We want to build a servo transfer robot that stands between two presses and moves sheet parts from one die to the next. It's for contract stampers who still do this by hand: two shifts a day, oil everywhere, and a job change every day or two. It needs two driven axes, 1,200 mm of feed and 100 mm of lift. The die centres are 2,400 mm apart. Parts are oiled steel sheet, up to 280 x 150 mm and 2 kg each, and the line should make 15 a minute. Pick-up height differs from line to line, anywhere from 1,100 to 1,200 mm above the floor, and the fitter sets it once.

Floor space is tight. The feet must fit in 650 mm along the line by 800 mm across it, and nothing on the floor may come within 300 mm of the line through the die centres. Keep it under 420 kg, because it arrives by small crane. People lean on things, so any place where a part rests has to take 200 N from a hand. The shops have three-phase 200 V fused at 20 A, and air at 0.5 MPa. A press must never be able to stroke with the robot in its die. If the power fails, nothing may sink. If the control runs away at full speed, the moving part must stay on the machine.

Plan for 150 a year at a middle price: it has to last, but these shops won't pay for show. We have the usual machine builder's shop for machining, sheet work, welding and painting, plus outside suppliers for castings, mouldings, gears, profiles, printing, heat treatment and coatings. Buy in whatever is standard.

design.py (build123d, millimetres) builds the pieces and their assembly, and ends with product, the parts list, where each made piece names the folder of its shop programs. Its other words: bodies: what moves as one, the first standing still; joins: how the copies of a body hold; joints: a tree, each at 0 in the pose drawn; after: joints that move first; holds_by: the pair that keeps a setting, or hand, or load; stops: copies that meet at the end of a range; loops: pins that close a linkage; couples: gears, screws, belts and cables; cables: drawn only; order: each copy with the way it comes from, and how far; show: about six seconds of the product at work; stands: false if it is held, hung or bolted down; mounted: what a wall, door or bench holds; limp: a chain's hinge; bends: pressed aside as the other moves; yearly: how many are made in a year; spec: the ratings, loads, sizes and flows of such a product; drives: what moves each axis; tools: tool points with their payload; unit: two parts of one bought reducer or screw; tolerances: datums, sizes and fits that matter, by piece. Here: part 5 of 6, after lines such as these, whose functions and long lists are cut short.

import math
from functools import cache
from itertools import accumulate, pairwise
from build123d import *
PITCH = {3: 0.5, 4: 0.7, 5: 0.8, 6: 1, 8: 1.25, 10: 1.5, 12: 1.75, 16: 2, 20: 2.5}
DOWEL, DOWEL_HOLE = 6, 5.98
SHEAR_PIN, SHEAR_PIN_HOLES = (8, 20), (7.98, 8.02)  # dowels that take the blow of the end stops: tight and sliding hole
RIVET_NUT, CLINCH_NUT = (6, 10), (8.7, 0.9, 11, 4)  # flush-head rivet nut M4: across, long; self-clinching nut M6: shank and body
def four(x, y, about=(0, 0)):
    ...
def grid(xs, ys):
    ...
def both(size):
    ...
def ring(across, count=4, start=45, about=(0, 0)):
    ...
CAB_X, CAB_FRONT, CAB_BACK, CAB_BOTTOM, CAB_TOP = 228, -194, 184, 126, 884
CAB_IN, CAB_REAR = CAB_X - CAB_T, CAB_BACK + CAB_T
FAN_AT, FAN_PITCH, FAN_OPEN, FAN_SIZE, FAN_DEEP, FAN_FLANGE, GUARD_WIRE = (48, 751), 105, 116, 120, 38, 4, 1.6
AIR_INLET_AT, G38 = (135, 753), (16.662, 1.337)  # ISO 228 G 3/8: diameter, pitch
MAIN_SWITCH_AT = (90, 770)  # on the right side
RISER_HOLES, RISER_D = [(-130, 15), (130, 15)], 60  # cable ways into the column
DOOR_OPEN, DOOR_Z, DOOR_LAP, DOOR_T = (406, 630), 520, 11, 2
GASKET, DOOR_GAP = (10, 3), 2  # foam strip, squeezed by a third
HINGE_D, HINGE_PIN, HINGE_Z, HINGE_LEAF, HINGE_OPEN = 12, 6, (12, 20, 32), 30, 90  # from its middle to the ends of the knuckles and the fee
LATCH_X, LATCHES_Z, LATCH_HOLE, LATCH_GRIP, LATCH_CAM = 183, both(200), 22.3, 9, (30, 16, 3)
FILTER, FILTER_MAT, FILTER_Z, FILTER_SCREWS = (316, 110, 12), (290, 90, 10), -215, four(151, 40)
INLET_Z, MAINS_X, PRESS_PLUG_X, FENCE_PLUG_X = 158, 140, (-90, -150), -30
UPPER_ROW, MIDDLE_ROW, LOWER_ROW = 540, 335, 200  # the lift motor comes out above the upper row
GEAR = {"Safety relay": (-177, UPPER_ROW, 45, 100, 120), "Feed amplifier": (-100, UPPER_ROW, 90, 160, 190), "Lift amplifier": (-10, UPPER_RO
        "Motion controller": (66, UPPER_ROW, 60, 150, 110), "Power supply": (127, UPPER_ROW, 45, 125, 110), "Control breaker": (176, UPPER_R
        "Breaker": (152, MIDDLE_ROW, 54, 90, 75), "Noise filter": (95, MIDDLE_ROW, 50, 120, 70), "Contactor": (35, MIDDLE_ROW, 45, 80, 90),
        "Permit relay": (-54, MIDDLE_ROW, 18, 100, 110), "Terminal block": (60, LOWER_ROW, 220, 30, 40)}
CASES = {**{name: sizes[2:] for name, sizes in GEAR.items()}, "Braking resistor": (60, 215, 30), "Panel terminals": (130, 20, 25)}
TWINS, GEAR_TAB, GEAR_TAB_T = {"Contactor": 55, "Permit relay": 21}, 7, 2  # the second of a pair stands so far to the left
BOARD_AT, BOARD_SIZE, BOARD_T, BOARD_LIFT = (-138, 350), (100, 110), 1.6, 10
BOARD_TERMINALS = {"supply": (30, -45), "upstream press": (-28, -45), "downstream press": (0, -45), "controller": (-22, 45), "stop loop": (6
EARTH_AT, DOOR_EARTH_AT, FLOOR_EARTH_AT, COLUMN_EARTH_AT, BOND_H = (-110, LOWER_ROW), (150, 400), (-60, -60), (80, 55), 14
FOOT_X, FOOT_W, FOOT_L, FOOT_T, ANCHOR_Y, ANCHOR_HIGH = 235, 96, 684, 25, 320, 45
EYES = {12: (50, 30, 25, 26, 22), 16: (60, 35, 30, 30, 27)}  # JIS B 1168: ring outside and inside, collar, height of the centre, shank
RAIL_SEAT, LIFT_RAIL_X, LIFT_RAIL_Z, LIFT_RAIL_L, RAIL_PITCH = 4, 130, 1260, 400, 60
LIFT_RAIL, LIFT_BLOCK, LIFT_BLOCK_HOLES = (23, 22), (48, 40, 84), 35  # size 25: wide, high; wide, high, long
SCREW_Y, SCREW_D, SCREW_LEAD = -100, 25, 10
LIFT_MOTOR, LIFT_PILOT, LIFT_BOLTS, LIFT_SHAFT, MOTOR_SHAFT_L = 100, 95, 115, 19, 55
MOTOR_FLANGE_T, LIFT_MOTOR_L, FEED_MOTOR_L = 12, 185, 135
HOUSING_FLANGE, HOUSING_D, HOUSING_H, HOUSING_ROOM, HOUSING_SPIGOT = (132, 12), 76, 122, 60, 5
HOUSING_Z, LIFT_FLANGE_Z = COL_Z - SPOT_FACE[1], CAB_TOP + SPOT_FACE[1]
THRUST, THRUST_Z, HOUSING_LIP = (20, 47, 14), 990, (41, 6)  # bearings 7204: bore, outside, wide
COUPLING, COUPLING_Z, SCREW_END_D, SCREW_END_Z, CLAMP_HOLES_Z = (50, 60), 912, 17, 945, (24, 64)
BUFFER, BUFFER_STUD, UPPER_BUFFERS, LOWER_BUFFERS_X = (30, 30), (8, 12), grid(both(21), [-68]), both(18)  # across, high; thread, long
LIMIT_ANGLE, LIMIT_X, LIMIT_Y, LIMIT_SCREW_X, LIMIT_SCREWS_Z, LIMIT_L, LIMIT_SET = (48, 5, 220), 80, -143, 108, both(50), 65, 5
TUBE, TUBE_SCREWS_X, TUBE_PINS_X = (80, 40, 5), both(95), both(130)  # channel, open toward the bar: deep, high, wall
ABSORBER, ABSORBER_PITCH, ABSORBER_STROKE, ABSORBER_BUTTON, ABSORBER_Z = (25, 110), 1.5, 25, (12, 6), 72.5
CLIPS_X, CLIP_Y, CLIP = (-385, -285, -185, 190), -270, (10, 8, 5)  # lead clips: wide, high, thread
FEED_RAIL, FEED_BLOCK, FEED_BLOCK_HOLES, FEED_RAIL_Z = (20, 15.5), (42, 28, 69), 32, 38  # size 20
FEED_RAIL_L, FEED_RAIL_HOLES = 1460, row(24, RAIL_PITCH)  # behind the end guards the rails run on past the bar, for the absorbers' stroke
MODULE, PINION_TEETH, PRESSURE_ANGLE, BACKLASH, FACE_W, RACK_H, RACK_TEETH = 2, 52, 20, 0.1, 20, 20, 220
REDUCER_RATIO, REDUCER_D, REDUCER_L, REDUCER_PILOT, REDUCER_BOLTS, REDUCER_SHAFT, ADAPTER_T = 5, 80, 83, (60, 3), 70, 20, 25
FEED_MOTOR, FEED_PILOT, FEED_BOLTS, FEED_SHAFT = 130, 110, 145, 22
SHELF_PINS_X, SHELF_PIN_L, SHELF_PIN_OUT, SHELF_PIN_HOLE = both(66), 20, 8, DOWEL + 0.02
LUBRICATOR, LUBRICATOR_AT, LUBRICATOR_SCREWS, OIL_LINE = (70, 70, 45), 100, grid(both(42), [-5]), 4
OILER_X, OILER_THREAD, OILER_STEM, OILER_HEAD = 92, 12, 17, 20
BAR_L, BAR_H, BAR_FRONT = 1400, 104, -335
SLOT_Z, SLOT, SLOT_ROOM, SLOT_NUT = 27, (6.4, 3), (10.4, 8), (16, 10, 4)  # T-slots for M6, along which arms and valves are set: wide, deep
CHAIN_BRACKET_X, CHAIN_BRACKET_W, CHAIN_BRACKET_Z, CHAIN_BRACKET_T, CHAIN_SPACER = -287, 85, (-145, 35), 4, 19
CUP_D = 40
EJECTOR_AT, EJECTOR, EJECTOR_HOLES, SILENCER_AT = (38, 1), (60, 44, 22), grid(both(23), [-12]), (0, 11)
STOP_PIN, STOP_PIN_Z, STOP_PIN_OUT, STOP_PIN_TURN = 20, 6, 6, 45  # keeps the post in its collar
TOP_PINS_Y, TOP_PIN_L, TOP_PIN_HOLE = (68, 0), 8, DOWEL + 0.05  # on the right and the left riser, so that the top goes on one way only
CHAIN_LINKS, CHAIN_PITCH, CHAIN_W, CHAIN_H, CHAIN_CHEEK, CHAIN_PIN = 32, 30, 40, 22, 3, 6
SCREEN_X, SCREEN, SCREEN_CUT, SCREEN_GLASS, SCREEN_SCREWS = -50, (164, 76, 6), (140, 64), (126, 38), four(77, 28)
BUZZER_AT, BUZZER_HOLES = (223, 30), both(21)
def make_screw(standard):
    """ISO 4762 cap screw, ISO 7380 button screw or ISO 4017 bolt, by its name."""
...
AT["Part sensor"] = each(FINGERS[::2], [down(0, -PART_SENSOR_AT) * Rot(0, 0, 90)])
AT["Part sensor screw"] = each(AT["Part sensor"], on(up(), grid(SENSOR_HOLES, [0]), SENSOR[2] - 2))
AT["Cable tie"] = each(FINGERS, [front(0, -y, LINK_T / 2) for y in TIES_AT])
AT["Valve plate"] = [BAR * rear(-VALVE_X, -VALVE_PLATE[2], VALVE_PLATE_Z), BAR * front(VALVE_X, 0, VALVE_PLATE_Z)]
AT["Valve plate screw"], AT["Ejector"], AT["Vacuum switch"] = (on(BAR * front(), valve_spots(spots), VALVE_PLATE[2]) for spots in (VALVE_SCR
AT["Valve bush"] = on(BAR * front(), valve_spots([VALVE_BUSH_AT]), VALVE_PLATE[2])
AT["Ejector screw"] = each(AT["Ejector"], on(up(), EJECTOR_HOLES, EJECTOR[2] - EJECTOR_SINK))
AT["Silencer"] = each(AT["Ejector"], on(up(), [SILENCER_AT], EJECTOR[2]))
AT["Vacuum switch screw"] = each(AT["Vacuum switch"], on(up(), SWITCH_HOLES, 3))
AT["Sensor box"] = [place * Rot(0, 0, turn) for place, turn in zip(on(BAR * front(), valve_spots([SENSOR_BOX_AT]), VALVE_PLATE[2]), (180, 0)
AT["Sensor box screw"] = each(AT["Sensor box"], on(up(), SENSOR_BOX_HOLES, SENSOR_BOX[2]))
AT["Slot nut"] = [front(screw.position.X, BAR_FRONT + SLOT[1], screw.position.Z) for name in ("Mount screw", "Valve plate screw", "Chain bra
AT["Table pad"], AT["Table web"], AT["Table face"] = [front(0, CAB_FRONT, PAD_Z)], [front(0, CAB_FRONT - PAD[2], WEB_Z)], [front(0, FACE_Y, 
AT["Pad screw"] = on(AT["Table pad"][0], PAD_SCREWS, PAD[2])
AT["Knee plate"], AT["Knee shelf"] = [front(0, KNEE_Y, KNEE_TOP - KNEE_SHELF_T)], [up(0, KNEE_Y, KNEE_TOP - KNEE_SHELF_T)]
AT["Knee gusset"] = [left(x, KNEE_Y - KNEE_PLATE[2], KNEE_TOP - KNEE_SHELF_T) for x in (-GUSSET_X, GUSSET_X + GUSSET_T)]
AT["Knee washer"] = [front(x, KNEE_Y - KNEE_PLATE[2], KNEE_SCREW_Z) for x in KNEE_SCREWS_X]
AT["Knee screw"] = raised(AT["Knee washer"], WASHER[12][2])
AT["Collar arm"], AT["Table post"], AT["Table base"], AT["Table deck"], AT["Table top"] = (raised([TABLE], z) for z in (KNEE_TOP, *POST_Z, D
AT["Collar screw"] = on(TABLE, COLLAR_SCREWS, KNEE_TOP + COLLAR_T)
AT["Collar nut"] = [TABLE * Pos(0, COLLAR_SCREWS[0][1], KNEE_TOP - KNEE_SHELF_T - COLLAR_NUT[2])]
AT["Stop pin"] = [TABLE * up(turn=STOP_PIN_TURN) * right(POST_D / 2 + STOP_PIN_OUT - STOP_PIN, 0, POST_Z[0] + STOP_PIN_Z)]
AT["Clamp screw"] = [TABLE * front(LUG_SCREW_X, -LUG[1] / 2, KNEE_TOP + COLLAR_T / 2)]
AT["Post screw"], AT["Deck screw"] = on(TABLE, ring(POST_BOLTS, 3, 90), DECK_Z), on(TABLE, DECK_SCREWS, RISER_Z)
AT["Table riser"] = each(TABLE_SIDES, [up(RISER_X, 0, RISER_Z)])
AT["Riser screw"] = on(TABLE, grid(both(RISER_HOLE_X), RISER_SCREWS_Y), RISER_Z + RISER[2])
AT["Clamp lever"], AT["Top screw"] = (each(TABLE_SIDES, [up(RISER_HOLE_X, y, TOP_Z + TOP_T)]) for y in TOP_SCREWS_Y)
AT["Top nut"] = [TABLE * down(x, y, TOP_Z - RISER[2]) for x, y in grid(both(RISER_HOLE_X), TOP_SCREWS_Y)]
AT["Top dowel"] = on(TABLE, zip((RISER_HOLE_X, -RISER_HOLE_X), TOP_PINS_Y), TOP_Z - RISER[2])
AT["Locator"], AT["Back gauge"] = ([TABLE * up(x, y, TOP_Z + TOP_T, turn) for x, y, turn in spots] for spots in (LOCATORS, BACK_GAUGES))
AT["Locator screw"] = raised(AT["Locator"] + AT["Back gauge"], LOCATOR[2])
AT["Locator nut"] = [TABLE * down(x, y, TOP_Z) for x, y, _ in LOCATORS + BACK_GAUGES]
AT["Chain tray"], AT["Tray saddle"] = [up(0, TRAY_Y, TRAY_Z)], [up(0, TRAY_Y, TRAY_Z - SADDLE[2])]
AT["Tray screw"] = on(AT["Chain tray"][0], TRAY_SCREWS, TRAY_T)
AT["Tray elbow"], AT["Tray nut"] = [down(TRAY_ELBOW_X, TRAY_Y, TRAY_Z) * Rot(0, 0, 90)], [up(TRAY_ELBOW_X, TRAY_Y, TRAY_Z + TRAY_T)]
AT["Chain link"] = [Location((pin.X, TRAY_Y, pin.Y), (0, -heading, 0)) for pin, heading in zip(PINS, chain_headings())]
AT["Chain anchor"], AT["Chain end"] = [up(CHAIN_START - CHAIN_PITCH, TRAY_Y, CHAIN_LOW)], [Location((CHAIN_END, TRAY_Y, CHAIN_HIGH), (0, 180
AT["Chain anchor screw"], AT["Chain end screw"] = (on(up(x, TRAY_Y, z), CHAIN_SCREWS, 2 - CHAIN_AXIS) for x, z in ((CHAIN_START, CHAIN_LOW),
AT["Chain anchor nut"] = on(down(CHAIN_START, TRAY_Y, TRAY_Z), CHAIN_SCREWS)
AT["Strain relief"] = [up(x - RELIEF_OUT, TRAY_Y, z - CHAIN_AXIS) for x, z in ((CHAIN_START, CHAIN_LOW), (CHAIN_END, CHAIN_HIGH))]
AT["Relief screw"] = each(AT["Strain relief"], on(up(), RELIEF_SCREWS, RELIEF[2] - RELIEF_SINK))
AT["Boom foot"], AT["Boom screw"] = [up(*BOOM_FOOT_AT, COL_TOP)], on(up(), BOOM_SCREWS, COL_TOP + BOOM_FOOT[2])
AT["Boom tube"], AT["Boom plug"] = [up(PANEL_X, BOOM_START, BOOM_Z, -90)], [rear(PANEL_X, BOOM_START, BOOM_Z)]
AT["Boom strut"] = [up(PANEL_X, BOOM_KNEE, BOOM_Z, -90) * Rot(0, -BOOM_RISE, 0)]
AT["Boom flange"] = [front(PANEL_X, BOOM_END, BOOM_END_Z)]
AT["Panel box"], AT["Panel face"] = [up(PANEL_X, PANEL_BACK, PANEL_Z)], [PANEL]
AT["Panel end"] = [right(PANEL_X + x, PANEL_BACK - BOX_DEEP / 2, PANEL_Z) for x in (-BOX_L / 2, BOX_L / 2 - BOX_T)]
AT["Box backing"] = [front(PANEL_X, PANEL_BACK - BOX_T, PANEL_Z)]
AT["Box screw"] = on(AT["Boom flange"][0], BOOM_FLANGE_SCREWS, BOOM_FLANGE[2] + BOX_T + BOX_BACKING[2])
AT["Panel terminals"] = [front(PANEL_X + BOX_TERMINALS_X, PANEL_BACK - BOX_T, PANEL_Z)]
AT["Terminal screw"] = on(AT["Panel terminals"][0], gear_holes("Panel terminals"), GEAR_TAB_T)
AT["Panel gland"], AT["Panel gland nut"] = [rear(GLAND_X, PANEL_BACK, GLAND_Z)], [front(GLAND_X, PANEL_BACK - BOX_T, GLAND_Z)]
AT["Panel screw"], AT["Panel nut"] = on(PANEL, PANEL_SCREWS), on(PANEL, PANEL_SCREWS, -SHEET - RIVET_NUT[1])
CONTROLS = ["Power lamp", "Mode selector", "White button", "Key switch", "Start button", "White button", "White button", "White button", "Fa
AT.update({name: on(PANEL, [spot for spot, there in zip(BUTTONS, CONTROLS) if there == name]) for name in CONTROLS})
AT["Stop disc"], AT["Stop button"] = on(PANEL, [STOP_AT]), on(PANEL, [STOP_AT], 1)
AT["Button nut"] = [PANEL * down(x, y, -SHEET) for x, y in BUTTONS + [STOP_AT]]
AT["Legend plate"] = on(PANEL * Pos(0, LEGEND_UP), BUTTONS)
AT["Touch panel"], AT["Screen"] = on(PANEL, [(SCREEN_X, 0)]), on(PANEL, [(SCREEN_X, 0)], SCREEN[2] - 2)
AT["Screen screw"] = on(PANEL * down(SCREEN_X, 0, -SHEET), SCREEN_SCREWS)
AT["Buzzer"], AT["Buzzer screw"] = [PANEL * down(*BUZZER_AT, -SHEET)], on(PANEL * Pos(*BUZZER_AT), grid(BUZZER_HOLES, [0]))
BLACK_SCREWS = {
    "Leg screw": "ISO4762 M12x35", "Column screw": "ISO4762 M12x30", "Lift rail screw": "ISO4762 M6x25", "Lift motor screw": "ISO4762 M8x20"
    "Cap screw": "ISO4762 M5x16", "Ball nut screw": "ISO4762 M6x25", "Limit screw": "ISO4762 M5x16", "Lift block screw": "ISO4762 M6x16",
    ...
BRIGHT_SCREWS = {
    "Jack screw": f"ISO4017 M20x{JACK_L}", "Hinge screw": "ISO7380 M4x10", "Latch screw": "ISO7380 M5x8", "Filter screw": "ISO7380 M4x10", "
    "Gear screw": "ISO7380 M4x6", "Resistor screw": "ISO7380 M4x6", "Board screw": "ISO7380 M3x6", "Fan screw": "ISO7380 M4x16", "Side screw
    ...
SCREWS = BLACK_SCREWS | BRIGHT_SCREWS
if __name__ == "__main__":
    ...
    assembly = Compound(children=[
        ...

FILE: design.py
        *[at * make_screw(SCREWS["Buzzer screw"]) for at in AT["Buzzer screw"]],  # Buzzer screw
    ])

# ---------------------------------------------------------------- the product
IVORY, YELLOW, BLACK = "#d2cfc2 paint", "#dd9a16 paint", "black paint"
STEEL, SHEET_STEEL, ALUMINIUM, PROFILE = "mild steel S235", "steel DC01", "aluminium 6061-T6", "aluminium 6063-T6"


def listed(names):
    return [name.strip() for name in names.split(",")]

def every(names):
    """All copies of these pieces; a name with its number stands for that copy alone."""
    return [copy for name in listed(names) for copy in ([f"{name}-{k + 1}" for k in range(len(AT[name]))] if name in AT else [name])]


def made(material, finish, names):
    return {name: {"folder": name.lower().replace(" ", "_"), "material": material, "finish": finish} for name in listed(names)}


def bought(what, finish, material, grams, *threads):
    return {"bought": what, "finish": finish, "material": material, "grams": grams, "threads": [t for group in threads for t in group]}


def thread(male, d, start, end, spots=((0, 0),), pitch=None):
    return [{"male": male, "d": d, "pitch": pitch or PITCH[d], "from": [x, y, start], "to": [x, y, end]} for x, y in spots]


def stem(d, long, pitch=None):
    return thread(True, d, 0, -long, pitch=pitch)


def pairs(how, first, second):
    """Joins copies in turn; the shorter list's copies each take an equal share of the longer one's."""
    a, b = every(first), every(second)
    count = max(len(a), len(b))
    return [[a[k * len(a) // count], b[k * len(b) // count], how] for k in range(count)]


UP, DOWN, FRONT, REAR, LEFT, RIGHT = [0, 0, 1], [0, 0, -1], [0, -1, 0], [0, 1, 0], [-1, 0, 0], [1, 0, 0]


def put(names, way=None, travel=60):
    copies = [names] if names.startswith("@") else every(names)
    return [{"put": copies, "from": way, "travel": travel} if way else {"put": copies}]


def fit(names, travel=50):
    """Screws, nuts and the like, piece by piece: each copy comes along its own axis."""
    steps = []
    for name in listed(names):
        ways = {}
        for copy in every(name):
            piece, number = copy.rsplit("-", 1)
            ways.setdefault(tuple(round(v) for v in Plane(AT[piece][int(number) - 1]).z_dir), []).append(copy)
        steps += [{"put": copies, "from": list(way), "travel": travel} for way, copies in ways.items()]
    return steps


def aside(name, *steps):
    return [{"group": name, "steps": [step for some in steps for step in some]}]


def along(name, *path):
    return [{"put": [name] if name.startswith("@") else every(name), "path": [list(move) for move in path]}]


LIFT_MOTOR_NAME = "AC servo motor 200 V 1 kW 3000 rpm 3.2 N m, 17-bit absolute encoder, 24 V brake 8 N m"
FEED_MOTOR_NAME = "AC servo motor 200 V 1.5 kW 3000 rpm 4.8 N m, 17-bit absolute encoder"
REDUCER_NAME = f"planetary reducer size {REDUCER_D}, {REDUCER_RATIO}:1, 110 N m, sealed, clamp hub in, keyed shaft out"
BALL_SCREW_NAME = f"ball screw {SCREW_D} x {SCREW_LEAD}, ground, flanged nut with wipers"
THRUST_NAME = "angular contact bearing 7204 B, sealed"
HMI_NAME = "touch panel 4.5 inch 24 V 3 W"
ABSORBER_NAME = f"emergency shock absorber M{ABSORBER[0]}x{ABSORBER_PITCH}, {ABSORBER_STROKE} mm stroke, 340 J, 4 m/s, with return spring"
DOOR_HINGE_NAME, COVER_HINGE_NAME = (f"cabinet hinge, {HINGE_OPEN} degrees, weld-on leaf, {gap} mm door gap" for gap in (DOOR_GAP, 0))
LATCH_NAME = "quarter-turn cabinet latch with key-locking wing knob, 22 mm, with friction ring"
OILER_NAME = f"rack oiler M{OILER_THREAD} with a felt pin"
LOCK_NUT = bought("lock nut M20x1.5", "nickel", "brass C360", 10, thread(False, 20, 0, 5, pitch=1.5))
RING_NUT = bought("ring nut M22x1", "black plastic", "PA6", 2, thread(False, 22, 0, 6, pitch=1))


def control(what, finish):
    return bought(f"{what}, 22 mm, 24 V 20 mA", finish, "PC", 35, stem(22, BUTTON_DEEP, 1))


PIECES = {
    **made(STEEL, IVORY, "Foot, Leg plate, Leg rib, Leg cap, Cabinet shell, Cabinet top, Cabinet floor, Door frame, Jack angle, Lock bar, Pad backing, Plate bar, Column base, "
           "Column front, Column side, Column top, Column lug, Eye pad, Hoist pad, Screw bridge, Table pad, Table web, Tray saddle, Table face, Knee plate, Knee shelf, Knee gusset, Collar arm, Table base, Table deck, "
           "Boom foot, Boom tube, Boom strut, Boom flange, Box backing"),
    **made(SHEET_STEEL, IVORY, "Door, Side cover, Rear cover, Head cover, Panel box, Panel end"),
    **made(SHEET_STEEL, YELLOW, "Beam cover, Hood, Hood lid, Hood back, Motor guard, Apron, End guard"),
    **made(SHEET_STEEL, BLACK, "Chain tray, Hose shield, Panel face"),
    **made(STEEL, BLACK, "Chain bracket"),
    **made(STEEL, "#70786a paint", "Beam channel, End plate, Gate plate, End tie, Stop block"),
    **made(STEEL, "#58585c paint", "Holder plate, Holder ledge"),
    **made(STEEL, "blackened steel", "Lift slide, Drive shelf, Dog, Valve plate, Limit angle, Cable arm, Collar nut"),
    **made(STEEL, "steel", "Nut shim"),
    **made("steel C45", "blackened steel", "Pinion"),
    **made("steel C45", "steel", "Rack"),
    **made("steel C45", "chrome", "Table post"),
    **made(STEEL, "zinc steel", "Electrical plate"),
    **made("stainless steel 304", "stainless steel", "Table top, Mesh shim"),
    **made("PA12", "black plastic", "Pinion guard"),
    **made(ALUMINIUM, "aluminium", "Screw housing, Bearing cap, Nut bracket, Arm stem, Cross bar, Finger"),
    **made(PROFILE, "aluminium", "Feed bar, Table riser, Locator, Back gauge"),
    **made(ALUMINIUM, "black anodised aluminium", "Arm mount"),
    **made("ABS", "black plastic", "Duct strip"),
    **made("FR4", "green", "Interface board"),
    **{name: {"bought": size, "finish": "blackened steel"} for name, size in BLACK_SCREWS.items()},
    **{name: {"bought": size, "finish": "zinc steel"} for name, size in BRIGHT_SCREWS.items()},
    **{name: {"bought": "ISO7089 M12", "finish": "zinc steel"} for name in listed("Anchor washer, Leg washer, Knee washer, Column washer")},
    "Anchor": {"bought": f"ROD M12x{ANCHOR_HIGH}", "finish": "zinc steel"},  # the length above the floor; order it 155 mm long, as 110 mm go into the resin
    "Anchor nut": {"bought": "ISO4032 M12", "finish": "zinc steel"},
    "Jack nut": {"bought": "ISO4032 M20", "finish": "blackened steel"},
    "Locator nut": {"bought": "ISO4032 M6", "finish": "zinc steel"},
    "Top nut": {"bought": "CLINCH M6", "finish": "zinc steel"},
    "Slot nut": bought("T-slot nut M6 with spring ball", "zinc steel", STEEL, 4, thread(False, 6, 0, -SLOT_NUT[2])),
    **{name: {"bought": "ISO4032 M4", "finish": "zinc steel"} for name in listed("Fan nut, Chain anchor nut")},
    "Panel nut": bought("flush-head rivet nut M4", "zinc steel", STEEL, 1.1, thread(False, 4, RIVET_NUT[1], 0)),
    "Pinion lock washer": bought("pair of wedge-locking washers M6", "zinc steel", "spring steel", 0.7),
    "Bond stud": bought("weld-on earth boss M5", "steel", STEEL, 10),  # its screw and lug belong to the earth wire
    "Riser bush": bought(f"ribbed split cable bush {RISER_D} with collar and sealing insert", "black plastic", "PA6", 14),
    "Cable clamp": bought("strain-relief bar for six cables, with rubber inserts", "black plastic", "PA6", 22),
    "Loop clamp": bought("strain-relief bar for three cables, with rubber inserts", "black plastic", "PA6", 13),
    "Strain relief": bought("split strain relief for two hoses and two cables, with rubber inserts", "black plastic", "PA6", 8),
    "Lead clip": bought(f"cable clip with M{CLIP[2]} stud", "black plastic", "PA6", 1.4, stem(CLIP[2], TUBE[2] - 0.5)),
    "Door hinge": bought(DOOR_HINGE_NAME, "zinc steel", STEEL, 55),
    "Door hinge leaf": bought(DOOR_HINGE_NAME, IVORY, STEEL, 32),
    "Cover hinge": bought(COVER_HINGE_NAME, "zinc steel", STEEL, 50),
    "Cover hinge leaf": bought(COVER_HINGE_NAME, IVORY, STEEL, 32),
    "Latch body": bought(LATCH_NAME, "chrome", "zinc", 26, stem(22, LATCH_GRIP - 0.5, 1)),
    "Latch key": bought(LATCH_NAME, "chrome", "zinc", 50, thread(False, 5, 0.2 - LATCH_GRIP - LATCH_CAM[2], 10.2 - LATCH_GRIP - LATCH_CAM[2])),
    "Latch cam": bought(f"cam {LATCH_CAM[0]} mm for a quarter-turn latch", "zinc steel", STEEL, 11),
    "Door gasket": bought(f"self-adhesive closed-cell foam strip {GASKET[0]} x {GASKET[1]}", "black rubber", "foam", 10),
    "Filter frame": bought(f"filter holder {FILTER[0]} x {FILTER[1]} with threaded inserts", "light grey plastic", "ABS V0", 130, thread(False, 4, 0, 10, FILTER_SCREWS)),
    "Filter mat": bought(f"filter mat G3, {FILTER_MAT[0]} x {FILTER_MAT[1]} x {FILTER_MAT[2]}", "white felt", "felt", 6),
    "Limit nut": {"bought": "ISO4035 M12x1", "finish": "nickel"},
    "Arm washer": {"bought": "ISO7089 M8", "finish": "zinc steel"},
    "Mount dowel": {"bought": f"ISO2338 {DOWEL}x16"},
    "Stop pin": {"bought": f"ISO2338 {DOWEL}x{STOP_PIN}"},
    "Shelf dowel": {"bought": f"ISO2338 {DOWEL}x{SHELF_PIN_L}"},
    "Top dowel": {"bought": f"ISO2338 {DOWEL}x{TOP_PIN_L}"},
    **{name: bought(f"hardened dowel pin ISO 8734 {SHEAR_PIN[0]} x {SHEAR_PIN[1]}", "steel", "bearing steel 100Cr6", 7.8) for name in listed("Dog dowel, Channel dowel")},
    "Chain link": bought(f"link of a cable chain {CHAIN_H} x {CHAIN_W}, pitch {CHAIN_PITCH}", "black plastic", "PA6-GF30", 8),
    "Chain anchor": bought(f"end link with eyes for a cable chain {CHAIN_H} x {CHAIN_W}", "black plastic", "PA6-GF30", 8),
    "Chain end": bought(f"end link with pins for a cable chain {CHAIN_H} x {CHAIN_W}", "black plastic", "PA6-GF30", 8),
    "Thrust inner ring": bought(THRUST_NAME, "steel", "bearing steel 100Cr6", 35),
    "Thrust outer ring": bought(THRUST_NAME, "steel", "bearing steel 100Cr6", 75),
    "Bearing nut": bought("bearing lock nut M20x1, self-locking", "steel", "steel C45", 20, thread(False, 20, 0, 6, pitch=1)),
    "End washer": bought("shaft end washer 30 x 3", "blackened steel", "steel C45", 16),
    "Chain spacer": bought(f"spacer 12 x {CHAIN_SPACER} for M6", "blackened steel", STEEL, 12),
    "Board standoff": bought("hexagon standoff M3x10", "brass", "brass C360", 2, stem(3, 5), thread(False, 3, BOARD_LIFT, 0.3 * BOARD_LIFT)),
    "Hood standoff": bought("hexagon standoff M5x20", "zinc steel", STEEL, 8, stem(5, 8), thread(False, 5, 20, 6)),
    "Earth stud": bought("earth stud M4", "brass", "brass C360", 6, stem(4, 6)),
    "Earth washer": bought("toothed lock washer DIN 6798 M4", "zinc steel", "spring steel", 0.15),
    "Lifting eye": bought("lifting eye JIS B 1168 M12", "zinc steel", STEEL, 120, stem(12, EYES[12][4])),
    "Hoist eye": bought("lifting eye JIS B 1168 M16", "zinc steel", STEEL, 220, stem(16, EYES[16][4])),
    "Clamp lever": bought("clamp lever M6x16", "zinc steel", "zinc", 30, stem(6, 16)),
    "Boom plug": bought("ribbed plug for tube 40 x 40 x 2", "#d2cfc2 plastic", "HDPE", 8),
    "Lift rail": bought(f"profile rail size 25 x {LIFT_RAIL_L}", "steel", "bearing steel 100Cr6", 1280),
    "Feed rail": bought(f"profile rail size 20 x {FEED_RAIL_L}", "steel", "bearing steel 100Cr6", 3030),
    "Lift block": bought("linear guide block size 25, preloaded, with wipers and self-lubricating end plates", "steel", "bearing steel 100Cr6", 510, thread(False, 6, LIFT_BLOCK[1], LIFT_BLOCK[1] - 8, four(LIFT_BLOCK_HOLES / 2, LIFT_BLOCK_HOLES / 2))),
    "Feed block": bought("linear guide block size 20, C 16.5 kN, lightly preloaded, with wipers and top oil port", "steel", "bearing steel 100Cr6", 240, thread(False, 5, FEED_BLOCK[1], FEED_BLOCK[1] - 8, four(FEED_BLOCK_HOLES / 2, FEED_BLOCK_HOLES / 2))),
    "Lift motor": bought(LIFT_MOTOR_NAME, BLACK, "aluminium A380", 5200),
    "Lift motor shaft": bought(LIFT_MOTOR_NAME, "steel", "steel C45", 260),
    "Feed motor": bought(FEED_MOTOR_NAME, BLACK, "aluminium A380", 6200),
    "Feed motor shaft": bought(FEED_MOTOR_NAME, "steel", "steel C45", 340),
    "Coupling": bought(f"disc coupling with clamp hubs {LIFT_SHAFT} / {SCREW_END_D}, 25 N m", "aluminium", ALUMINIUM, 250),
    "Ball screw": bought(BALL_SCREW_NAME, "steel", "alloy steel 42CrMo4", 1130, thread(True, 20, SCREW_THREAD_Z - THRUST_Z, 0, pitch=1)),
    "Ball nut": bought(BALL_SCREW_NAME, "steel", "case-hardening steel 16MnCr5", 620),
    "Reducer": bought(REDUCER_NAME, "aluminium", ALUMINIUM, 2300, thread(False, 8, REDUCER_TOP, REDUCER_TOP - 18, ring(FEED_BOLTS)), thread(False, 6, 0, 15, ring(REDUCER_BOLTS))),
    "Reducer output": bought(REDUCER_NAME, "steel", "alloy steel 42CrMo4", 500, thread(False, 6, 1 - FACE_W / 2 - REDUCER_Z, 17 - FACE_W / 2 - REDUCER_Z)),
    "Reducer input": bought(REDUCER_NAME, "steel", "alloy steel 42CrMo4", 300),
    "Lift buffer": bought(f"urethane buffer {BUFFER[0]} x {BUFFER[1]}, 90 Shore A, on a steel plate with M{BUFFER_STUD[0]} stud", "#b5651d rubber", "TPU", 36, stem(*BUFFER_STUD)),
    "Shock absorber": bought(ABSORBER_NAME, "blackened steel", "alloy steel 42CrMo4", 280, stem(*ABSORBER, ABSORBER_PITCH)),
    "Absorber rod": bought(ABSORBER_NAME, "chrome", "alloy steel 42CrMo4", 30),
    "Absorber nut": bought(f"round lock nut M{ABSORBER[0]}x{ABSORBER_PITCH}", "blackened steel", "steel C45", 20, thread(False, ABSORBER[0], 0, 8, pitch=ABSORBER_PITCH)),
    "Lubricator": bought("self-contained lubricator with six metered outlets, 125 cm3", "light grey plastic", "PA6-GF30", 330),
    "Oil fitting": bought(f"push-in fitting M5 for {OIL_LINE} mm tube", "nickel", "brass C360", 6, stem(5, 4)),
    "Rack oiler": bought(OILER_NAME, "brass", "brass C360", 35, stem(OILER_THREAD, OILER_STEM)),
    "Oiler felt": bought(OILER_NAME, "grey felt", "felt", 0.3),
    "Limit switch": bought("inductive proximity switch M12, 4 mm range on all metals, 24 V 10 mA", "nickel", "brass C360", 30, thread(True, 12, 0, LIMIT_L, pitch=1)),
    "Clear switch": bought("inductive safety switch with two monitored outputs, 4 mm range, 24 V 30 mA", "yellow plastic", "PBT-GF30", 15),
    "Overtravel switch": bought("inductive proximity switch, 4 mm range, 24 V 10 mA", "dark grey plastic", "PBT-GF30", 12),
    "Part sensor": bought("flat inductive proximity switch, 6 mm range, 24 V 10 mA", "grey plastic", "PBT-GF30", 6),
    "Braking resistor": bought("braking resistor 30 ohm 400 W with thermal switch", "aluminium", ALUMINIUM, 800),
    "Feed amplifier": bought("servo amplifier 200 V 1.5 kW, 11 A rated, 33 A peak, safe torque off, dynamic brake", "black plastic", "PC-ABS V0", 2100),
    "Lift amplifier": bought("servo amplifier 200 V 1 kW, 6 A rated, 18 A peak, safe torque off, dynamic brake", "black plastic", "PC-ABS V0", 1400),
    "Motion controller": bought("two-axis motion controller with 32 inputs and outputs, 24 V 12 W", "dark grey plastic", "PC-ABS V0", 600),
    "Power supply": bought("power supply 200 V to 24 V 5 A, fused", "aluminium", ALUMINIUM, 650),

    "Breaker": bought("circuit breaker, 3 poles, 240 V 20 A", "light grey plastic", "PBT-GF30 V0", 450),
    "Control breaker": bought("circuit breaker, 2 poles, 240 V 4 A", "light grey plastic", "PBT-GF30 V0", 250),
    "Noise filter": bought("noise filter, 3 phases, 250 V 20 A", "zinc steel", SHEET_STEEL, 800),
    "Contactor": bought("contactor, 3 poles, 240 V 25 A, 24 V coil, mirror contact", "grey plastic", "PBT-GF30 V0", 480),
    "Safety relay": bought("programmable safety relay, 20 inputs, 8 outputs of 2 A, monitored reset and feedback loops, 24 V 3 W", "yellow plastic", "PC V0", 250),
    "Permit relay": bought("relay module with force-guided contacts, three make and one break, 24 V 0.7 W", "grey plastic", "PC V0", 110),
    "Panel terminals": bought("plug-in terminal strip, 26 ways, 24 V 6 A", "grey plastic", "PA6 V0", 80),
    "Sensor box": bought("sensor box with three keyed M8 sockets and an M12 plug, 24 V 2 A", "black plastic", "PBT-GF30", 35),
    "Terminal block": bought("terminal block, 22 ways, 600 V 30 A", "grey plastic", "PA6 V0", 260),
    "Main switch": bought("lockable main switch, 3 poles, 240 V 25 A", "red plastic", "PA6 V0", 160, stem(22, 60, 1)),
    "Fan": bought("fan 120 x 38, 24 V 5 W", "black plastic", "PBT-GF30", 300),
    "Fan guard": bought("wire fan guard 120", "chrome", STEEL, 45),
    "Air inlet": bought("air coupling plug on a G 3/8 bulkhead", "nickel", "brass C360", 110, stem(G38[0], 18, G38[1])),
    "Air inlet nut": bought("lock nut G 3/8", "nickel", "brass C360", 10, thread(False, G38[0], 0, 6, pitch=G38[1])),
    "Air unit": bought("lockable shut-off valve, filter regulator with drain, and 24 V pressure switch, 0.5 MPa, two 6 mm outlets", "light grey paint", "aluminium A380", 650),
    "Mains gland": bought("cable gland M20", "black plastic", "PA6", 12, stem(20, 12, 1.5)),
    "Air gland": bought("cable gland M20 with a multi-hole insert", "black plastic", "PA6", 12, stem(20, 12, 1.5)),
    "Panel gland": bought("conduit gland M20", "black plastic", "PA6", 12, stem(20, 12, 1.5)),
    "Column gland": bought("conduit gland M20, long thread", "black plastic", "PA6", 14, stem(20, 20, 1.5)),
    "Press socket": bought("keyed round socket, 19 poles, 24 V 3 A", "nickel", "brass C360", 60, stem(20, 18, 1.5)),
    "Fence socket": bought("keyed round socket, 19 poles, second keying, 24 V 3 A", "nickel", "brass C360", 60, stem(20, 18, 1.5)),
    "Column elbow": bought("conduit elbow M20, long thread", "black plastic", "PA6", 30, stem(20, 28, 1.5)),
    "Tray elbow": bought("conduit elbow M20", "black plastic", "PA6", 25, stem(20, 9, 1.5)),
    **dict.fromkeys(listed("Inlet nut, Air gland nut, Column nut, Tray nut, Panel gland nut"), LOCK_NUT),
    **dict.fromkeys(listed("Switch nut, Button nut, Latch nut"), RING_NUT),
    "Ejector": bought("vacuum ejector -85 kPa with supply valve open and blow-off valve closed without current, 24 V 2 W", "black plastic", "PBT-GF30", 140, thread(False, 10, EJECTOR[2], EJECTOR[2] - 9, [SILENCER_AT], 1)),
    "Valve bush": bought("ribbed push-in cable bush, oblong 12 x 22", "black plastic", "PA6", 0.4),
    "Silencer": bought("silencer M10x1", "nickel", "brass C360", 20, stem(10, 7, 1)),
    "Vacuum switch": bought("digital vacuum switch 24 V 30 mA", "white plastic", "PBT-GF30", 25),
    "Stem fitting": bought("push-in fitting M5 for 6 mm tube", "nickel", "brass C360", 5, stem(5, 4)),
    **dict.fromkeys(listed("Cup elbow, Stem elbow"), bought("push-in elbow M5 for 6 mm tube", "nickel", "brass C360", 8, stem(5, 4))),
    "Vacuum cup": bought(f"vacuum cup {CUP_D} mm for oiled sheet, grooved tread, M6 stem", "dark grey rubber", "rubber NBR", 10, thread(True, 6, 0, 5)),
    "Cable tie": bought("cable tie 3.6 x 100", "black plastic", "PA6", 0.4),
    "Power lamp": control("illuminated push button", "#ffb78c plastic"),
    "Start button": control("illuminated push button", "#7fe59a plastic"),
    "White button": control("push button", "#c8c8c8 plastic"),
    "Reset button": control("push button", "#1f3fa8 plastic"),
    "Fault lamp": control("pilot lamp", "#a81c14 plastic"),
    "Mode selector": control("selector switch", "dark grey plastic"),
    "Key switch": control("key switch", "#4a4844 plastic"),
    "Stop button": control("emergency stop button with two break contacts", "#c83a28 plastic"),
    "Stop disc": bought("emergency stop legend disc", "#e2c52c plastic", "PVC", 5),
    "Legend plate": bought("self-adhesive legend plate 36 x 12", "white plastic", "PVC", 0.3),
    "Touch panel": bought(HMI_NAME, "#333333 plastic", "PC-ABS V0", 280, thread(False, 3, 0, 5, SCREEN_SCREWS)),
    "Screen": bought(HMI_NAME, "#4f9be6 plastic", "acrylic", 10),
    "Buzzer": bought("buzzer 24 V 15 mA", "black plastic", "ABS", 12, thread(False, 3, 0, 5, grid(BUZZER_HOLES, [0]))),
}

MOVING = {
    "stand": every("Foot, Leg plate, Leg rib, Leg cap, Anchor, Anchor washer, Anchor nut, Jack nut"),
    **{f"jack {k + 1}": [copy] for k, copy in enumerate(every("Jack screw"))},
    **{f"link {k + 1}": [copy] for k, copy in enumerate(every("Chain link"))},
    **{f"absorber {k + 1}": [copy] for k, copy in enumerate(every("Absorber rod"))},
    **{f"latch {k}": every(f"Latch key-{k}, Latch cam-{k}, Latch screw-{k}") for k in (1, 2, 3)},
    "door": every("Door, Door gasket, Door hinge leaf, Filter frame, Filter mat, Filter screw, Bond stud-3, Latch body-1, Latch body-2, Latch nut-1, Latch nut-2"),
    "rear cover": every("Rear cover, Cover hinge leaf, Latch body-3, Latch nut-3"),
    "collar": every("Collar arm, Collar screw, Collar nut, Clamp screw"),
    "table": every("Table post, Stop pin, Table base, Table deck, Table riser, Table top, Post screw, Deck screw, Riser screw, Clamp lever, Top screw, Top nut, Top dowel, "
                   "Locator, Back gauge, Locator screw, Locator nut"),
    "lift rotor": every("Ball screw, Coupling, Lift motor shaft, Bearing nut, Thrust inner ring"),
    "beam": every("Lift slide, Lift block, Lift block screw, Nut bracket, Nut shim, Nut bracket screw, Ball nut, Ball nut screw, Feed block, Feed block screw, Oil fitting, Rack oiler, "
                  "Oiler felt, Beam channel, Channel screw, Channel dowel, End plate, Gate plate, End tie, Tie screw, Stop block, Shock absorber, Absorber nut, Clear switch, "
                  "Overtravel switch, Beam sensor screw, Lead clip, Beam cover, Cover screw, Hood, Hood lid, Hood back, Motor guard, Hood standoff, Hood screw, Apron, Apron screw, "
                  "Drive shelf, Shelf screw, Shelf dowel, Mesh shim, Pinion guard, Pinion guard screw, Reducer, Reducer screw, Feed motor, Feed motor screw, Cable arm, Cable clamp, "
                  "Cable clamp screw, Lubricator, Lubricator screw"),
    "pinion": every("Pinion, Reducer output, End washer, Pinion lock washer, Pinion screw"),
    "feed rotor": every("Feed motor shaft, Reducer input"),
    "bar": every("Feed bar, Rack, Rack screw, Feed rail, Feed rail screw, Duct strip, Slot nut, Dog, Dog screw, Dog dowel, End guard, Guard screw, Chain spacer, Chain bracket, "
                 "Hose shield, Chain bracket screw, Chain end, Chain end screw, Strain relief-2, Relief screw-3, Relief screw-4, Arm mount, Mount screw, Mount dowel, Holder plate, "
                 "Holder ledge, Arm washer, Arm screw, Arm stem, Stem screw, Cross bar, Finger, Link screw, Vacuum cup, Cup elbow, Stem elbow, Stem fitting, Part sensor, "
                 "Part sensor screw, Cable tie, Valve plate, Valve plate screw, Valve bush, Ejector, Ejector screw, Silencer, Vacuum switch, Vacuum switch screw, Sensor box, Sensor box screw"),
}
BODIES = {**MOVING, "frame": [copy for copy in every(", ".join(AT)) if not any(copy in copies for copies in MOVING.values())]}

WELDS = [  # MIG fillets; TIG stitches on the sheet
    ("Foot", "Leg plate"), ("Leg plate", "Leg rib"), ("Foot", "Leg rib"), ("Leg plate", "Leg cap"), ("Leg cap", "Leg rib"),
    ("Cabinet shell", "Cabinet top, Cabinet floor, Door frame, Jack angle, Lock bar, Pad backing, Plate bar"), ("Door frame", "Cabinet top, Cabinet floor"),
    ("Column base", "Column front, Column side"), ("Column side", "Column front"), ("Column side", "Column top"), ("Screw bridge", "Column side, Column front"), ("Column top", "Column front, Eye pad, Hoist pad"),
    ("Column side-1", "Column lug-1"), ("Column side-2", "Column lug-2, Column lug-3"), ("Door", "Door hinge leaf"), ("Rear cover", "Cover hinge leaf"), ("Chain bracket", "Hose shield"),
    ("Beam channel", "End plate"), ("Beam channel", "Gate plate"), ("Beam channel", "Stop block"), ("Hood lid", "Hood, Motor guard, Hood back"), ("Holder plate", "Holder ledge"),
    ("Table web", "Table pad, Table face, Tray saddle"), ("Knee shelf", "Knee plate, Knee gusset"), ("Knee plate", "Knee gusset"),
    ("Boom tube", "Boom foot, Boom strut"), ("Boom strut", "Boom flange"), ("Panel box", "Panel end, Box backing"), ("Cabinet floor, Column base, Door", "Bond stud")]


def copies(name, k, share):
    """The k-th share of a piece's copies."""
    return ", ".join(f"{name}-{share * (k - 1) + n + 1}" for n in range(share))


def leg(k):
    return aside(f"leg {k}", put(f"Foot-{k}"), put(f"Leg plate-{k}", UP), put(copies("Leg rib", k, 2), UP), put(f"Leg cap-{k}", UP), fit(copies("Jack nut", k, 2)), fit(copies("Jack screw", k, 2), 170))


def beam_half(k, way):
    onward, inward = [way[2], 0, 0], [0, 0, -way[2]]
    return [*aside(f"channel {k}", put(f"Beam channel-{k}"), put(f"End plate-{k}", [-way[2], 0, 0]), put(f"Gate plate-{k}", onward), put(f"Stop block-{k}", inward),
                   put(f"Shock absorber-{k}, Absorber rod-{k}", onward, 80), put(f"Absorber nut-{k}", onward, 80),
                   put(f"Clear switch-{k}, Overtravel switch-{k}, {copies('Lead clip', k, 4)}", inward), fit(copies("Beam sensor screw", k, 4))),
            *along(f"@channel {k}", [0, 0, 25 * way[2]], [0, -200, 0])]


def latch(k):
    return [*put(f"Latch body-{k}, Latch key-{k}", REAR), *fit(f"Latch nut-{k}"), *put(f"Latch cam-{k}", FRONT), *fit(f"Latch screw-{k}")]


def holder(k):
    return [*aside(f"holder {k}", put(f"Holder plate-{k}"), put(f"Holder ledge-{k}", FRONT)), *put(f"@holder {k}", FRONT)]


ORDER = [
    # The legs are drawn up against the cabinet, whatever its width, and anchored last.
    *leg(1), *put("@leg 1"),
    *aside("cabinet", put("Cabinet shell"), put("Lock bar, Pad backing", REAR, 420), put("Plate bar", UP, 700), put("Cabinet floor", DOWN), put("Bond stud-1", REAR, 300), put("Cabinet top", UP),
           put("Door frame", REAR), put("Jack angle-1", RIGHT), put("Jack angle-2", LEFT)),
    *put("@cabinet", LEFT, 100), *leg(2), *put("@leg 2", LEFT, 100), *fit("Leg washer, Leg screw, Anchor, Anchor washer, Anchor nut"),
    *aside("switchgear", put("Electrical plate"), put(", ".join(GEAR), REAR), fit("Gear screw, Earth washer, Earth stud, Board standoff, Interface board, Board screw")),
    *along("@switchgear", [0, 10, 0], [0, 0, 40], [0, 420, 0]), *fit("Plate screw, Braking resistor, Resistor screw"),
    *along("Fan", [40, 0, 0], [0, 250, 0]), *fit("Fan guard, Fan screw"), *along("Fan nut-1, Fan nut-3", [10, 0, 0], [0, 0, -15], [60, 0, 0], [0, 250, 0]),
    *along("Fan nut-2, Fan nut-4", [10, 0, 0], [0, 0, 15], [60, 0, 0], [0, 250, 0]), *fit("Air inlet, Mains gland, Press socket, Fence socket"), *fit("Main switch", 80), *fit("Air inlet nut, Switch nut", 70),
    *along("Inlet nut", [0, -25, 0], [0, 0, 100], [0, 100, 0]), *fit("Air unit, Air unit screw, Air gland"), *along("Air gland nut", [-100, 0, 0], [0, 320, 0]),
    *aside("column",
           put("Column base"), put("Bond stud-2", UP), put("Column front", UP), put("Column side", UP), put("Screw bridge", REAR, 220), put("Column top", UP),
           put("Eye pad, Hoist pad", UP), put("Column lug", REAR),
           put("Lift rail", FRONT), fit("Lift rail screw"), put("Lift block-1, Lift block-3", UP, 320), put("Lift block-2, Lift block-4", UP, 130),
           aside("spindle", put("Ball screw, Ball nut"), put("Nut bracket", UP, 140), fit("Ball nut screw", 40), put("Bearing cap", DOWN, 100),
                 put("Thrust inner ring-2, Thrust outer ring-2", DOWN, 90), put("Thrust inner ring-1, Thrust outer ring-1", DOWN, 80), fit("Bearing nut"),
                 put("Screw housing", DOWN, 140), fit("Cap screw", 30), put("Coupling", DOWN, 90)),
           along("@spindle", [0, 0, HOUSING_SPIGOT + 1], [0, 320, 0]), along("Housing screw-1, Housing screw-2, Housing screw-3", [0, 0, 30], [0, 260, 0]),
           along("Housing screw-4", [0, 0, 30], [-70, 0, 0], [0, 260, 0]),
           fit("Lift buffer", BUFFER_STUD[1] + 2), fit("Lifting eye-1, Hoist eye, Column elbow, Column gland, Column nut")),
    *put("@column", UP, 220), *fit("Column washer, Column screw, Riser bush"),
    *along("Lift motor, Lift motor shaft", [0, 0, -72], [0, 195, 0], [0, 0, -45], [0, 180, 0]),
    *along("Lift motor screw-1, Lift motor screw-4", [0, 0, -68], [35, 0, 0], [0, 360, 0]), *along("Lift motor screw-2, Lift motor screw-3", [0, 0, -68], [-35, 0, 0], [0, 360, 0]),
    *aside("slide", put("Lift slide"), put("Feed block", FRONT), fit("Feed block screw, Shelf dowel"), put("Rack oiler, Oiler felt", REAR)),
    *put("@slide", FRONT), *fit("Lift block screw"), *put("Nut shim", UP, 300), *fit("Nut bracket screw"),
    *aside("bar", put("Feed bar"), put("Rack", REAR), fit("Rack screw", 70), put("Feed rail", REAR), fit("Feed rail screw, Dog dowel, Dog, Dog screw"),
           put("Duct strip", LEFT, BAR_L), put("Slot nut", LEFT, BAR_L + 20)),
    *put("@bar", LEFT, 900),
    *beam_half(1, UP), *beam_half(2, DOWN), *fit("Channel dowel, Channel screw", 110), *put("End tie", REAR), *fit("Tie screw"),
    *aside("drive", put("Drive shelf"), put("Reducer, Reducer output, Reducer input", UP), fit("Reducer screw"), put("Pinion", DOWN), fit("End washer, Pinion lock washer, Pinion screw"),
           put("Pinion guard", REAR, 100), fit("Pinion guard screw")),
    *along("@drive", [0, 17, 0], [0, 0, 260]), *along("Mesh shim-1", [0, 0, 25], [-250, 0, 0]), *along("Mesh shim-2", [0, 0, 25], [250, 0, 0]), *fit("Shelf screw"), *fit("Oil fitting", 15),
    *put("Beam cover-1", UP, 220), *along("Beam cover-2", [0, 0, -115], [0, -150, 0]), *fit("Cover screw"),
    *put("Feed motor, Feed motor shaft", UP, 80), *aside("cable arm", put("Cable arm"), fit("Cable clamp, Cable clamp screw, Lubricator, Lubricator screw")),
    *put("@cable arm", REAR, 260), *fit("Feed motor screw, Loop clamp, Loop clamp screw"),
    *aside("limits", put("Limit angle"), fit("Limit switch, Limit nut", 70)), *along("@limits", [0, 0, -15], [0, 280, 0]), *fit("Limit screw"),
    *put("Head cover", FRONT, 90), *fit("Head screw"), *put("Apron", FRONT, 200), *fit("Apron screw, Hood standoff"),
    *aside("hood", put("Hood"), put("Hood lid", UP), put("Motor guard", DOWN), put("Hood back", DOWN, 130)), *put("@hood", UP, 200), *fit("Hood screw"),
    *put("End guard", FRONT), *fit("Guard screw, Arm mount, Mount screw, Mount dowel"), *holder(1), *holder(2), *fit("Arm washer, Arm screw"),
    *put("Arm stem", DOWN), *fit("Stem screw"), *put("Cross bar", UP), *put("Finger", DOWN), *fit("Link screw"), *put("Vacuum cup", DOWN),
    *fit("Cup elbow, Stem elbow, Stem fitting, Part sensor, Part sensor screw", 20), {"put": every("Cable tie"), "in_place": "tied"},
    *put("Valve plate", FRONT), *fit("Valve plate screw, Valve bush, Ejector, Ejector screw, Silencer, Vacuum switch, Vacuum switch screw, Sensor box, Sensor box screw, Chain spacer"),
    *aside("chain bracket", put("Chain bracket"), put("Hose shield", REAR), fit("Strain relief-2, Relief screw-3, Relief screw-4")), *put("@chain bracket", FRONT, 120), *fit("Chain bracket screw"),
    *aside("table bracket", put("Table pad"), put("Table web", FRONT), put("Table face", FRONT), put("Tray saddle", UP)), *put("@table bracket", FRONT),
    *along("Pad screw-1, Pad screw-2", [0, -35, 0], [-120, 0, 0]), *along("Pad screw-3, Pad screw-4", [0, -35, 0], [120, 0, 0]),
    *put("Chain tray", UP, 40), *fit("Tray screw, Tray elbow, Tray nut, Strain relief-1, Relief screw-1, Relief screw-2"),
    *put("Chain anchor", UP, 40), *put("Chain end", REAR, 20), *fit("Chain anchor screw", 30), *fit("Chain anchor nut, Chain end screw", 15),
    *[{"put": [link], "in_place": "opened"} for link in every("Chain link")],  # each link's cheeks spring over the pins of the one before
    *aside("knee", put("Knee shelf"), put("Knee plate", DOWN), put("Knee gusset", DOWN)), *put("@knee", FRONT), *fit("Knee washer, Knee screw"),
    *put("Collar arm", UP), *put("Collar nut", DOWN, 80), *fit("Collar screw", 70), *put("Table post", UP, 80), *put("Stop pin", list(Plane(AT["Stop pin"][0]).z_dir), 25),
    *fit("Clamp screw, Table base, Post screw, Table deck, Deck screw, Table riser"), *fit("Riser screw", 70),
    *fit("Top nut", 15), *fit("Top dowel, Table top, Clamp lever, Top screw"), *fit("Locator, Back gauge, Locator screw"), *fit("Locator nut", 15),
    *aside("boom", put("Boom foot"), put("Boom tube", UP), put("Boom strut", FRONT), put("Boom flange", FRONT), fit("Boom plug")), *put("@boom", UP), *fit("Boom screw, Lifting eye-2"),
    *aside("box", put("Panel box"), put("Box backing", LEFT, 350), put("Panel end-1", LEFT), put("Panel end-2", RIGHT), fit("Panel nut, Panel gland"),
           along("Panel gland nut", [0, -30, 0], [0, 0, 20], [0, -100, 0]), fit("Panel terminals, Terminal screw", 110)),
    *put("@box", FRONT), *fit("Box screw", 120),
    *aside("controls", put("Panel face"), fit("Stop disc, Stop button, " + ", ".join(dict.fromkeys(CONTROLS)) + ", Button nut, Legend plate"),
           put("Touch panel, Screen", FRONT), fit("Screen screw, Buzzer, Buzzer screw")),
    *put("@controls", FRONT), *fit("Panel screw"),
    *put("Side cover-1", LEFT), *put("Side cover-2", RIGHT), *fit("Side screw"),
    *aside("rear door", put("Rear cover"), put("Cover hinge, Cover hinge leaf", REAR), latch(3)), *along("@rear door", [-12, 0, 0], [0, 60, 0]),
    *aside("cabinet door", put("Door"), put("Bond stud-3", FRONT), put("Door hinge, Door hinge leaf", REAR), put("Door gasket", FRONT), fit("Filter mat, Filter frame, Filter screw"), latch(1), latch(2)),
    {**along("@cabinet door", [12, 0, 0], [0, 60, 0])[0], "turn": {"at": [-DOOR_OPEN[0] / 2, CAB_REAR, DOOR_Z], "axis": UP, "angle": 8}}, *fit("Hinge screw"),
]

LINKS = [body for body in BODIES if body.startswith("link")]


# ---------------------------------------------------------------- cables and hoses
POWER, SIGNAL, MOTOR, ENCODER, EARTH = "black rubber", "grey plastic", "orange plastic", "green plastic", "#9ac22a plastic"
BLUE, AMBER, RED = "blue plastic", "#e0c018 plastic", "red plastic"
# Heights at which cables cross cabinet and column
UPPER_WAY, LOWER_WAY, MAINS_WAY, TOP_WAY, FLOOR_WAY, OIL_WAY, MOTOR_WAY = 427, 248, 235, 660, 950, 1398, 1436
MAINS_D = 11  # 3 x 2.5 mm2, which the 20 A breaker protects

AIR_BOW = CAB_X + GLAND_OUT + 35  # the hoses turn here, outside the cabinet


def cable(d, finish, *legs):
    """Straight runs with round bends; each leg is a body and the corners that it carries. A corner's fourth number is its radius."""
    corners = [(body, Vector(*corner[:3]), (*corner, 5 * d)[3]) for body, *spots in legs for corner in spots]
    ways = [b[1] - a[1] for a, b in pairwise(corners)]
    through = [(*corners[0][:2], ways[0])]
    for k, ((body, at, radius), (before, after)) in enumerate(zip(corners[1:], pairwise(ways))):
        room = min(before.length * (0.95 if k == 0 else 0.48), after.length * (0.95 if k == len(ways) - 2 else 0.48))
        reach = min(room, radius * math.tan(math.radians(before.get_angle(after)) / 2))
        through += [(body, at - before.normalized() * reach, before), (body, at + after.normalized() * reach, after)] if reach > d / 2 else [(body, at, before + after)]
    through.append((*corners[-1][:2], ways[-1]))
    return {"d": d, "finish": finish, "through": [[body, list(at), list(way.normalized())] for body, at, way in through]}


def spot_on(name, x, y, z, k=0):
    return tuple((AT[name][k] * Pos(x, y, z)).position)


def terminal(name, end, aside=0, out=45):
    """A terminal on the top (1) or the underside (-1) of a unit, so far out from the plate."""
    x, z, _, high, _ = GEAR[name]
    return (x + aside, GEAR_Y + out, z + end * high / 2)


def board_terminal(use):
    return spot_on("Interface board", *BOARD_TERMINALS[use], BOARD_T)


def level(spot, z=None, y=None):
    return (spot[0], spot[1] if y is None else y, spot[2] if z is None else z)


def wire(d, finish, start, end, z):
    """From one terminal to another, across at a height."""
    return cable(d, finish, ("frame", start, level(start, z), level(end, z), end))


def pair(*corners):
    """Plus and return lead, side by side."""
    return [cable(2, finish, ("frame", *[(x + shift, y, z + shift) for x, y, z in corners])) for finish, shift in ((RED, 0), (BLUE, 2))]


def riser(side, x, y, end):
    """From the column's floor, through a cable way of the cabinet's top, to a terminal below it."""
    spot = (RISER_HOLES[side > 0][0] + x, RISER_HOLES[0][1] + y)
    return [(*spot, FLOOR_WAY), (*spot, CAB_TOP - 70), level(end, end[2] + 110, max(end[1], spot[1])), level(end, end[2] + 35), end]


def to_controller(side, x, y, slot):
    return riser(side, x, y, terminal("Motion controller", 1, 8 * (slot % 7 - 3), 85 + 15 * (slot // 7)))


def to_safety_relay(side, x, y, slot):
    return riser(side, x, y, terminal("Safety relay", 1, 8 * slot, 105))


def power_wiring():
    inlet, switch = (MAINS_X, CAB_REAR + GLAND_OUT, INLET_Z), (CAB_X - 60, *MAIN_SWITCH_AT)
    breaker, earth, second = terminal("Breaker", 1, 12), (EARTH_AT[0], GEAR_Y + 14.5, EARTH_AT[1]), -TWINS["Contactor"]
    floor, column, door = (spot_on("Bond stud", 0, 0, BOND_H, k) for k in range(3))
    bond, chopper = riser(1, 4, 18, earth), terminal("Feed amplifier", -1, -25, 170)
    resistor = spot_on("Braking resistor", 0, -CASES["Braking resistor"][1] / 2, 20)
    brake, brake_relay = (-PLUG_X, SCREW_Y + LIFT_MOTOR / 2 + PLUG_OUT + 6, LIFT_FLANGE_Z - LIFT_MOTOR_L + 30), board_terminal("brake")
    lift_plugs = [(x, SCREW_Y + LIFT_MOTOR / 2 - 5 + PLUG_OUT, LIFT_FLANGE_Z - LIFT_MOTOR_L + PLUG_Z - PLUG_LEG) for x in both(PLUG_X)]
    return [
        cable(12, POWER, ("frame", inlet, level(inlet, y=110), (110, *switch[1:]), switch)),
        cable(4, EARTH, ("frame", inlet, level(inlet, y=60), level(earth, y=-60), earth)),
        cable(4, EARTH, ("frame", earth, level(earth, y=floor[1]), level(floor, earth[2]), floor)),
        cable(4, EARTH, ("frame", earth, level(earth, y=90), (170, 90, LOWER_WAY), (190, 140, door[2] + 20)), ("door", (175, 150, door[2] - 90), level(door, y=145), door)),
        cable(4, EARTH, ("frame", earth, level(earth, y=70), (*bond[1][:2], UPPER_WAY), bond[1], bond[0], level(column, FLOOR_WAY), column)),
        cable(MAINS_D, POWER, ("frame", (185, switch[1] - 11, switch[2]), (185, 10, switch[2]), (185, 10, UPPER_WAY), level(breaker, UPPER_WAY), breaker)),
        wire(MAINS_D, POWER, terminal("Breaker", -1, 10), terminal("Noise filter", -1, -10), MAINS_WAY),
        wire(MAINS_D, POWER, terminal("Noise filter", 1, 0), terminal("Contactor", 1, -10), UPPER_WAY + 5),
        wire(MAINS_D, POWER, terminal("Contactor", -1, 10), terminal("Contactor", -1, second - 10), MAINS_WAY),
        wire(MAINS_D, POWER, terminal("Contactor", 1, second - 10), terminal("Feed amplifier", -1, -5), UPPER_WAY - 5),
        cable(MAINS_D, POWER, ("frame", terminal("Contactor", 1, second + 10), terminal("Lift amplifier", -1))),
        wire(9, POWER, terminal("Noise filter", 1, 15, 25), terminal("Control breaker", -1, 0, 25), UPPER_WAY + 15),
        wire(6, POWER, terminal("Control breaker", 1), terminal("Power supply", 1), TOP_WAY - 25),
        cable(9, POWER, ("frame", resistor, level(resistor, UPPER_WAY - 10), level(chopper, UPPER_WAY - 10), chopper)),
        *[cable(d, finish, ("frame", plug, level(plug, terminal("Lift amplifier", 1)[2]))) for plug, d, finish in zip(lift_plugs, (11, 8), (MOTOR, ENCODER))],
        cable(5, SIGNAL, ("frame", brake, level(brake, y=70), level(brake_relay, y=70), brake_relay)),
    ]


def control_wiring():
    fan, fan_terminal = (FAN_DEEP - CAB_IN, FAN_AT[0], FAN_AT[1] - FAN_SIZE / 2 + 1), terminal("Terminal block", 1, -100, 25)
    ready, supply = terminal("Motion controller", -1, 20, 105), terminal("Motion controller", -1, 0, 100)
    presses = [((x, CAB_BACK - 13, INLET_Z), board_terminal(f"{way} press")) for x, way in zip(PRESS_PLUG_X, ("upstream", "downstream"))]
    return [
        wire(5, RED, terminal("Power supply", -1, 0, 100), terminal("Terminal block", 1, 70, 25), LOWER_WAY - 10),
        *[wire(3, RED, terminal("Power supply", -1, 0, 80), terminal(amplifier, -1, -5, 80), UPPER_WAY + 5) for amplifier in ("Feed amplifier", "Lift amplifier")],
        cable(6, SIGNAL, ("frame", supply, level(supply, LOWER_WAY), level(terminal("Terminal block", 1, 10, 25), LOWER_WAY), terminal("Terminal block", 1, 10, 25))),
        wire(5, ENCODER, terminal("Motion controller", -1, -15, 100), terminal("Lift amplifier", -1, 15, 100), UPPER_WAY),
        wire(5, ENCODER, terminal("Lift amplifier", -1, -15, 120), terminal("Feed amplifier", -1, 15, 120), UPPER_WAY),
        *[cable(d, finish, ("frame", start, level(start, y=y), level(level(end, z), y=y), level(end, z), end)) for d, finish, start, end, y, z in (
            (4, RED, board_terminal("supply"), terminal("Terminal block", 1, -90, 25), -60, LOWER_WAY - 10),
            (6, SIGNAL, board_terminal("controller"), terminal("Motion controller", -1, 15, 80), -20, UPPER_WAY - 15))],
        *pair(fan, (fan[0] + 25, *fan[1:]), (fan[0] + 25, 60, LOWER_WAY), level(fan_terminal, LOWER_WAY), fan_terminal),
        *[cable(5, SIGNAL, ("frame", socket, level(socket, y=100), level(pad, y=-40), pad)) for socket, pad in presses],
        *[cable(4, SIGNAL, ("frame", socket, level(socket, y=120), level(ready, LOWER_ROW + 30, 20), level(ready, UPPER_WAY - 40), ready)) for socket, _ in presses],
    ]


def safety_wiring():
    """All of it ends on the safety relay, but for the permits' contacts."""
    ports = iter(terminal("Safety relay", -1, aside, out) for out in (30, 50, 70, 90, 110) for aside in (-14, 0, 14))
    contactors, permits = ((name, (0, -TWINS[name])) for name in ("Contactor", "Permit relay"))
    presses, fence = [(x, CAB_BACK - 13, INLET_Z) for x in PRESS_PLUG_X], (FENCE_PLUG_X, CAB_BACK - 13, INLET_Z)
    brake, thermal, supply = board_terminal("stop loop"), spot_on("Braking resistor", 20, -CASES["Braking resistor"][1] / 2, 20), terminal("Terminal block", 1, -80, 25)

    def to_relay(d, *corners):
        port = next(ports)
        return cable(d, AMBER, ("frame", *corners, level(port, UPPER_WAY), port))

    return [
        to_relay(4, brake, level(brake, y=-110)),
        *[to_relay(5, top, level(top, UPPER_WAY - 10)) for name, twins in (contactors, permits) for top in (terminal(name, 1, x, 75) for x in twins)],  # coil and break contact
        *[to_relay(4, port, level(port, UPPER_WAY + 10)) for port in (terminal(name, -1, 5, 60) for name in ("Feed amplifier", "Lift amplifier", "Motion controller"))],
        to_relay(4, supply, level(supply, LOWER_WAY), (-110, -30, LOWER_WAY)),
        to_relay(3, thermal, level(thermal, UPPER_WAY)),
        *[to_relay(7, socket, level(socket, y=100), level(socket, UPPER_WAY - 100, 0)) for socket in (*presses, fence)],
        *[cable(3, AMBER, ("frame", contact, level(contact, LOWER_WAY), level(socket, y=110), socket))
          for x in permits[1] for socket, contact in zip(presses, (terminal("Permit relay", -1, x, out) for out in (80, 95)))],
    ]
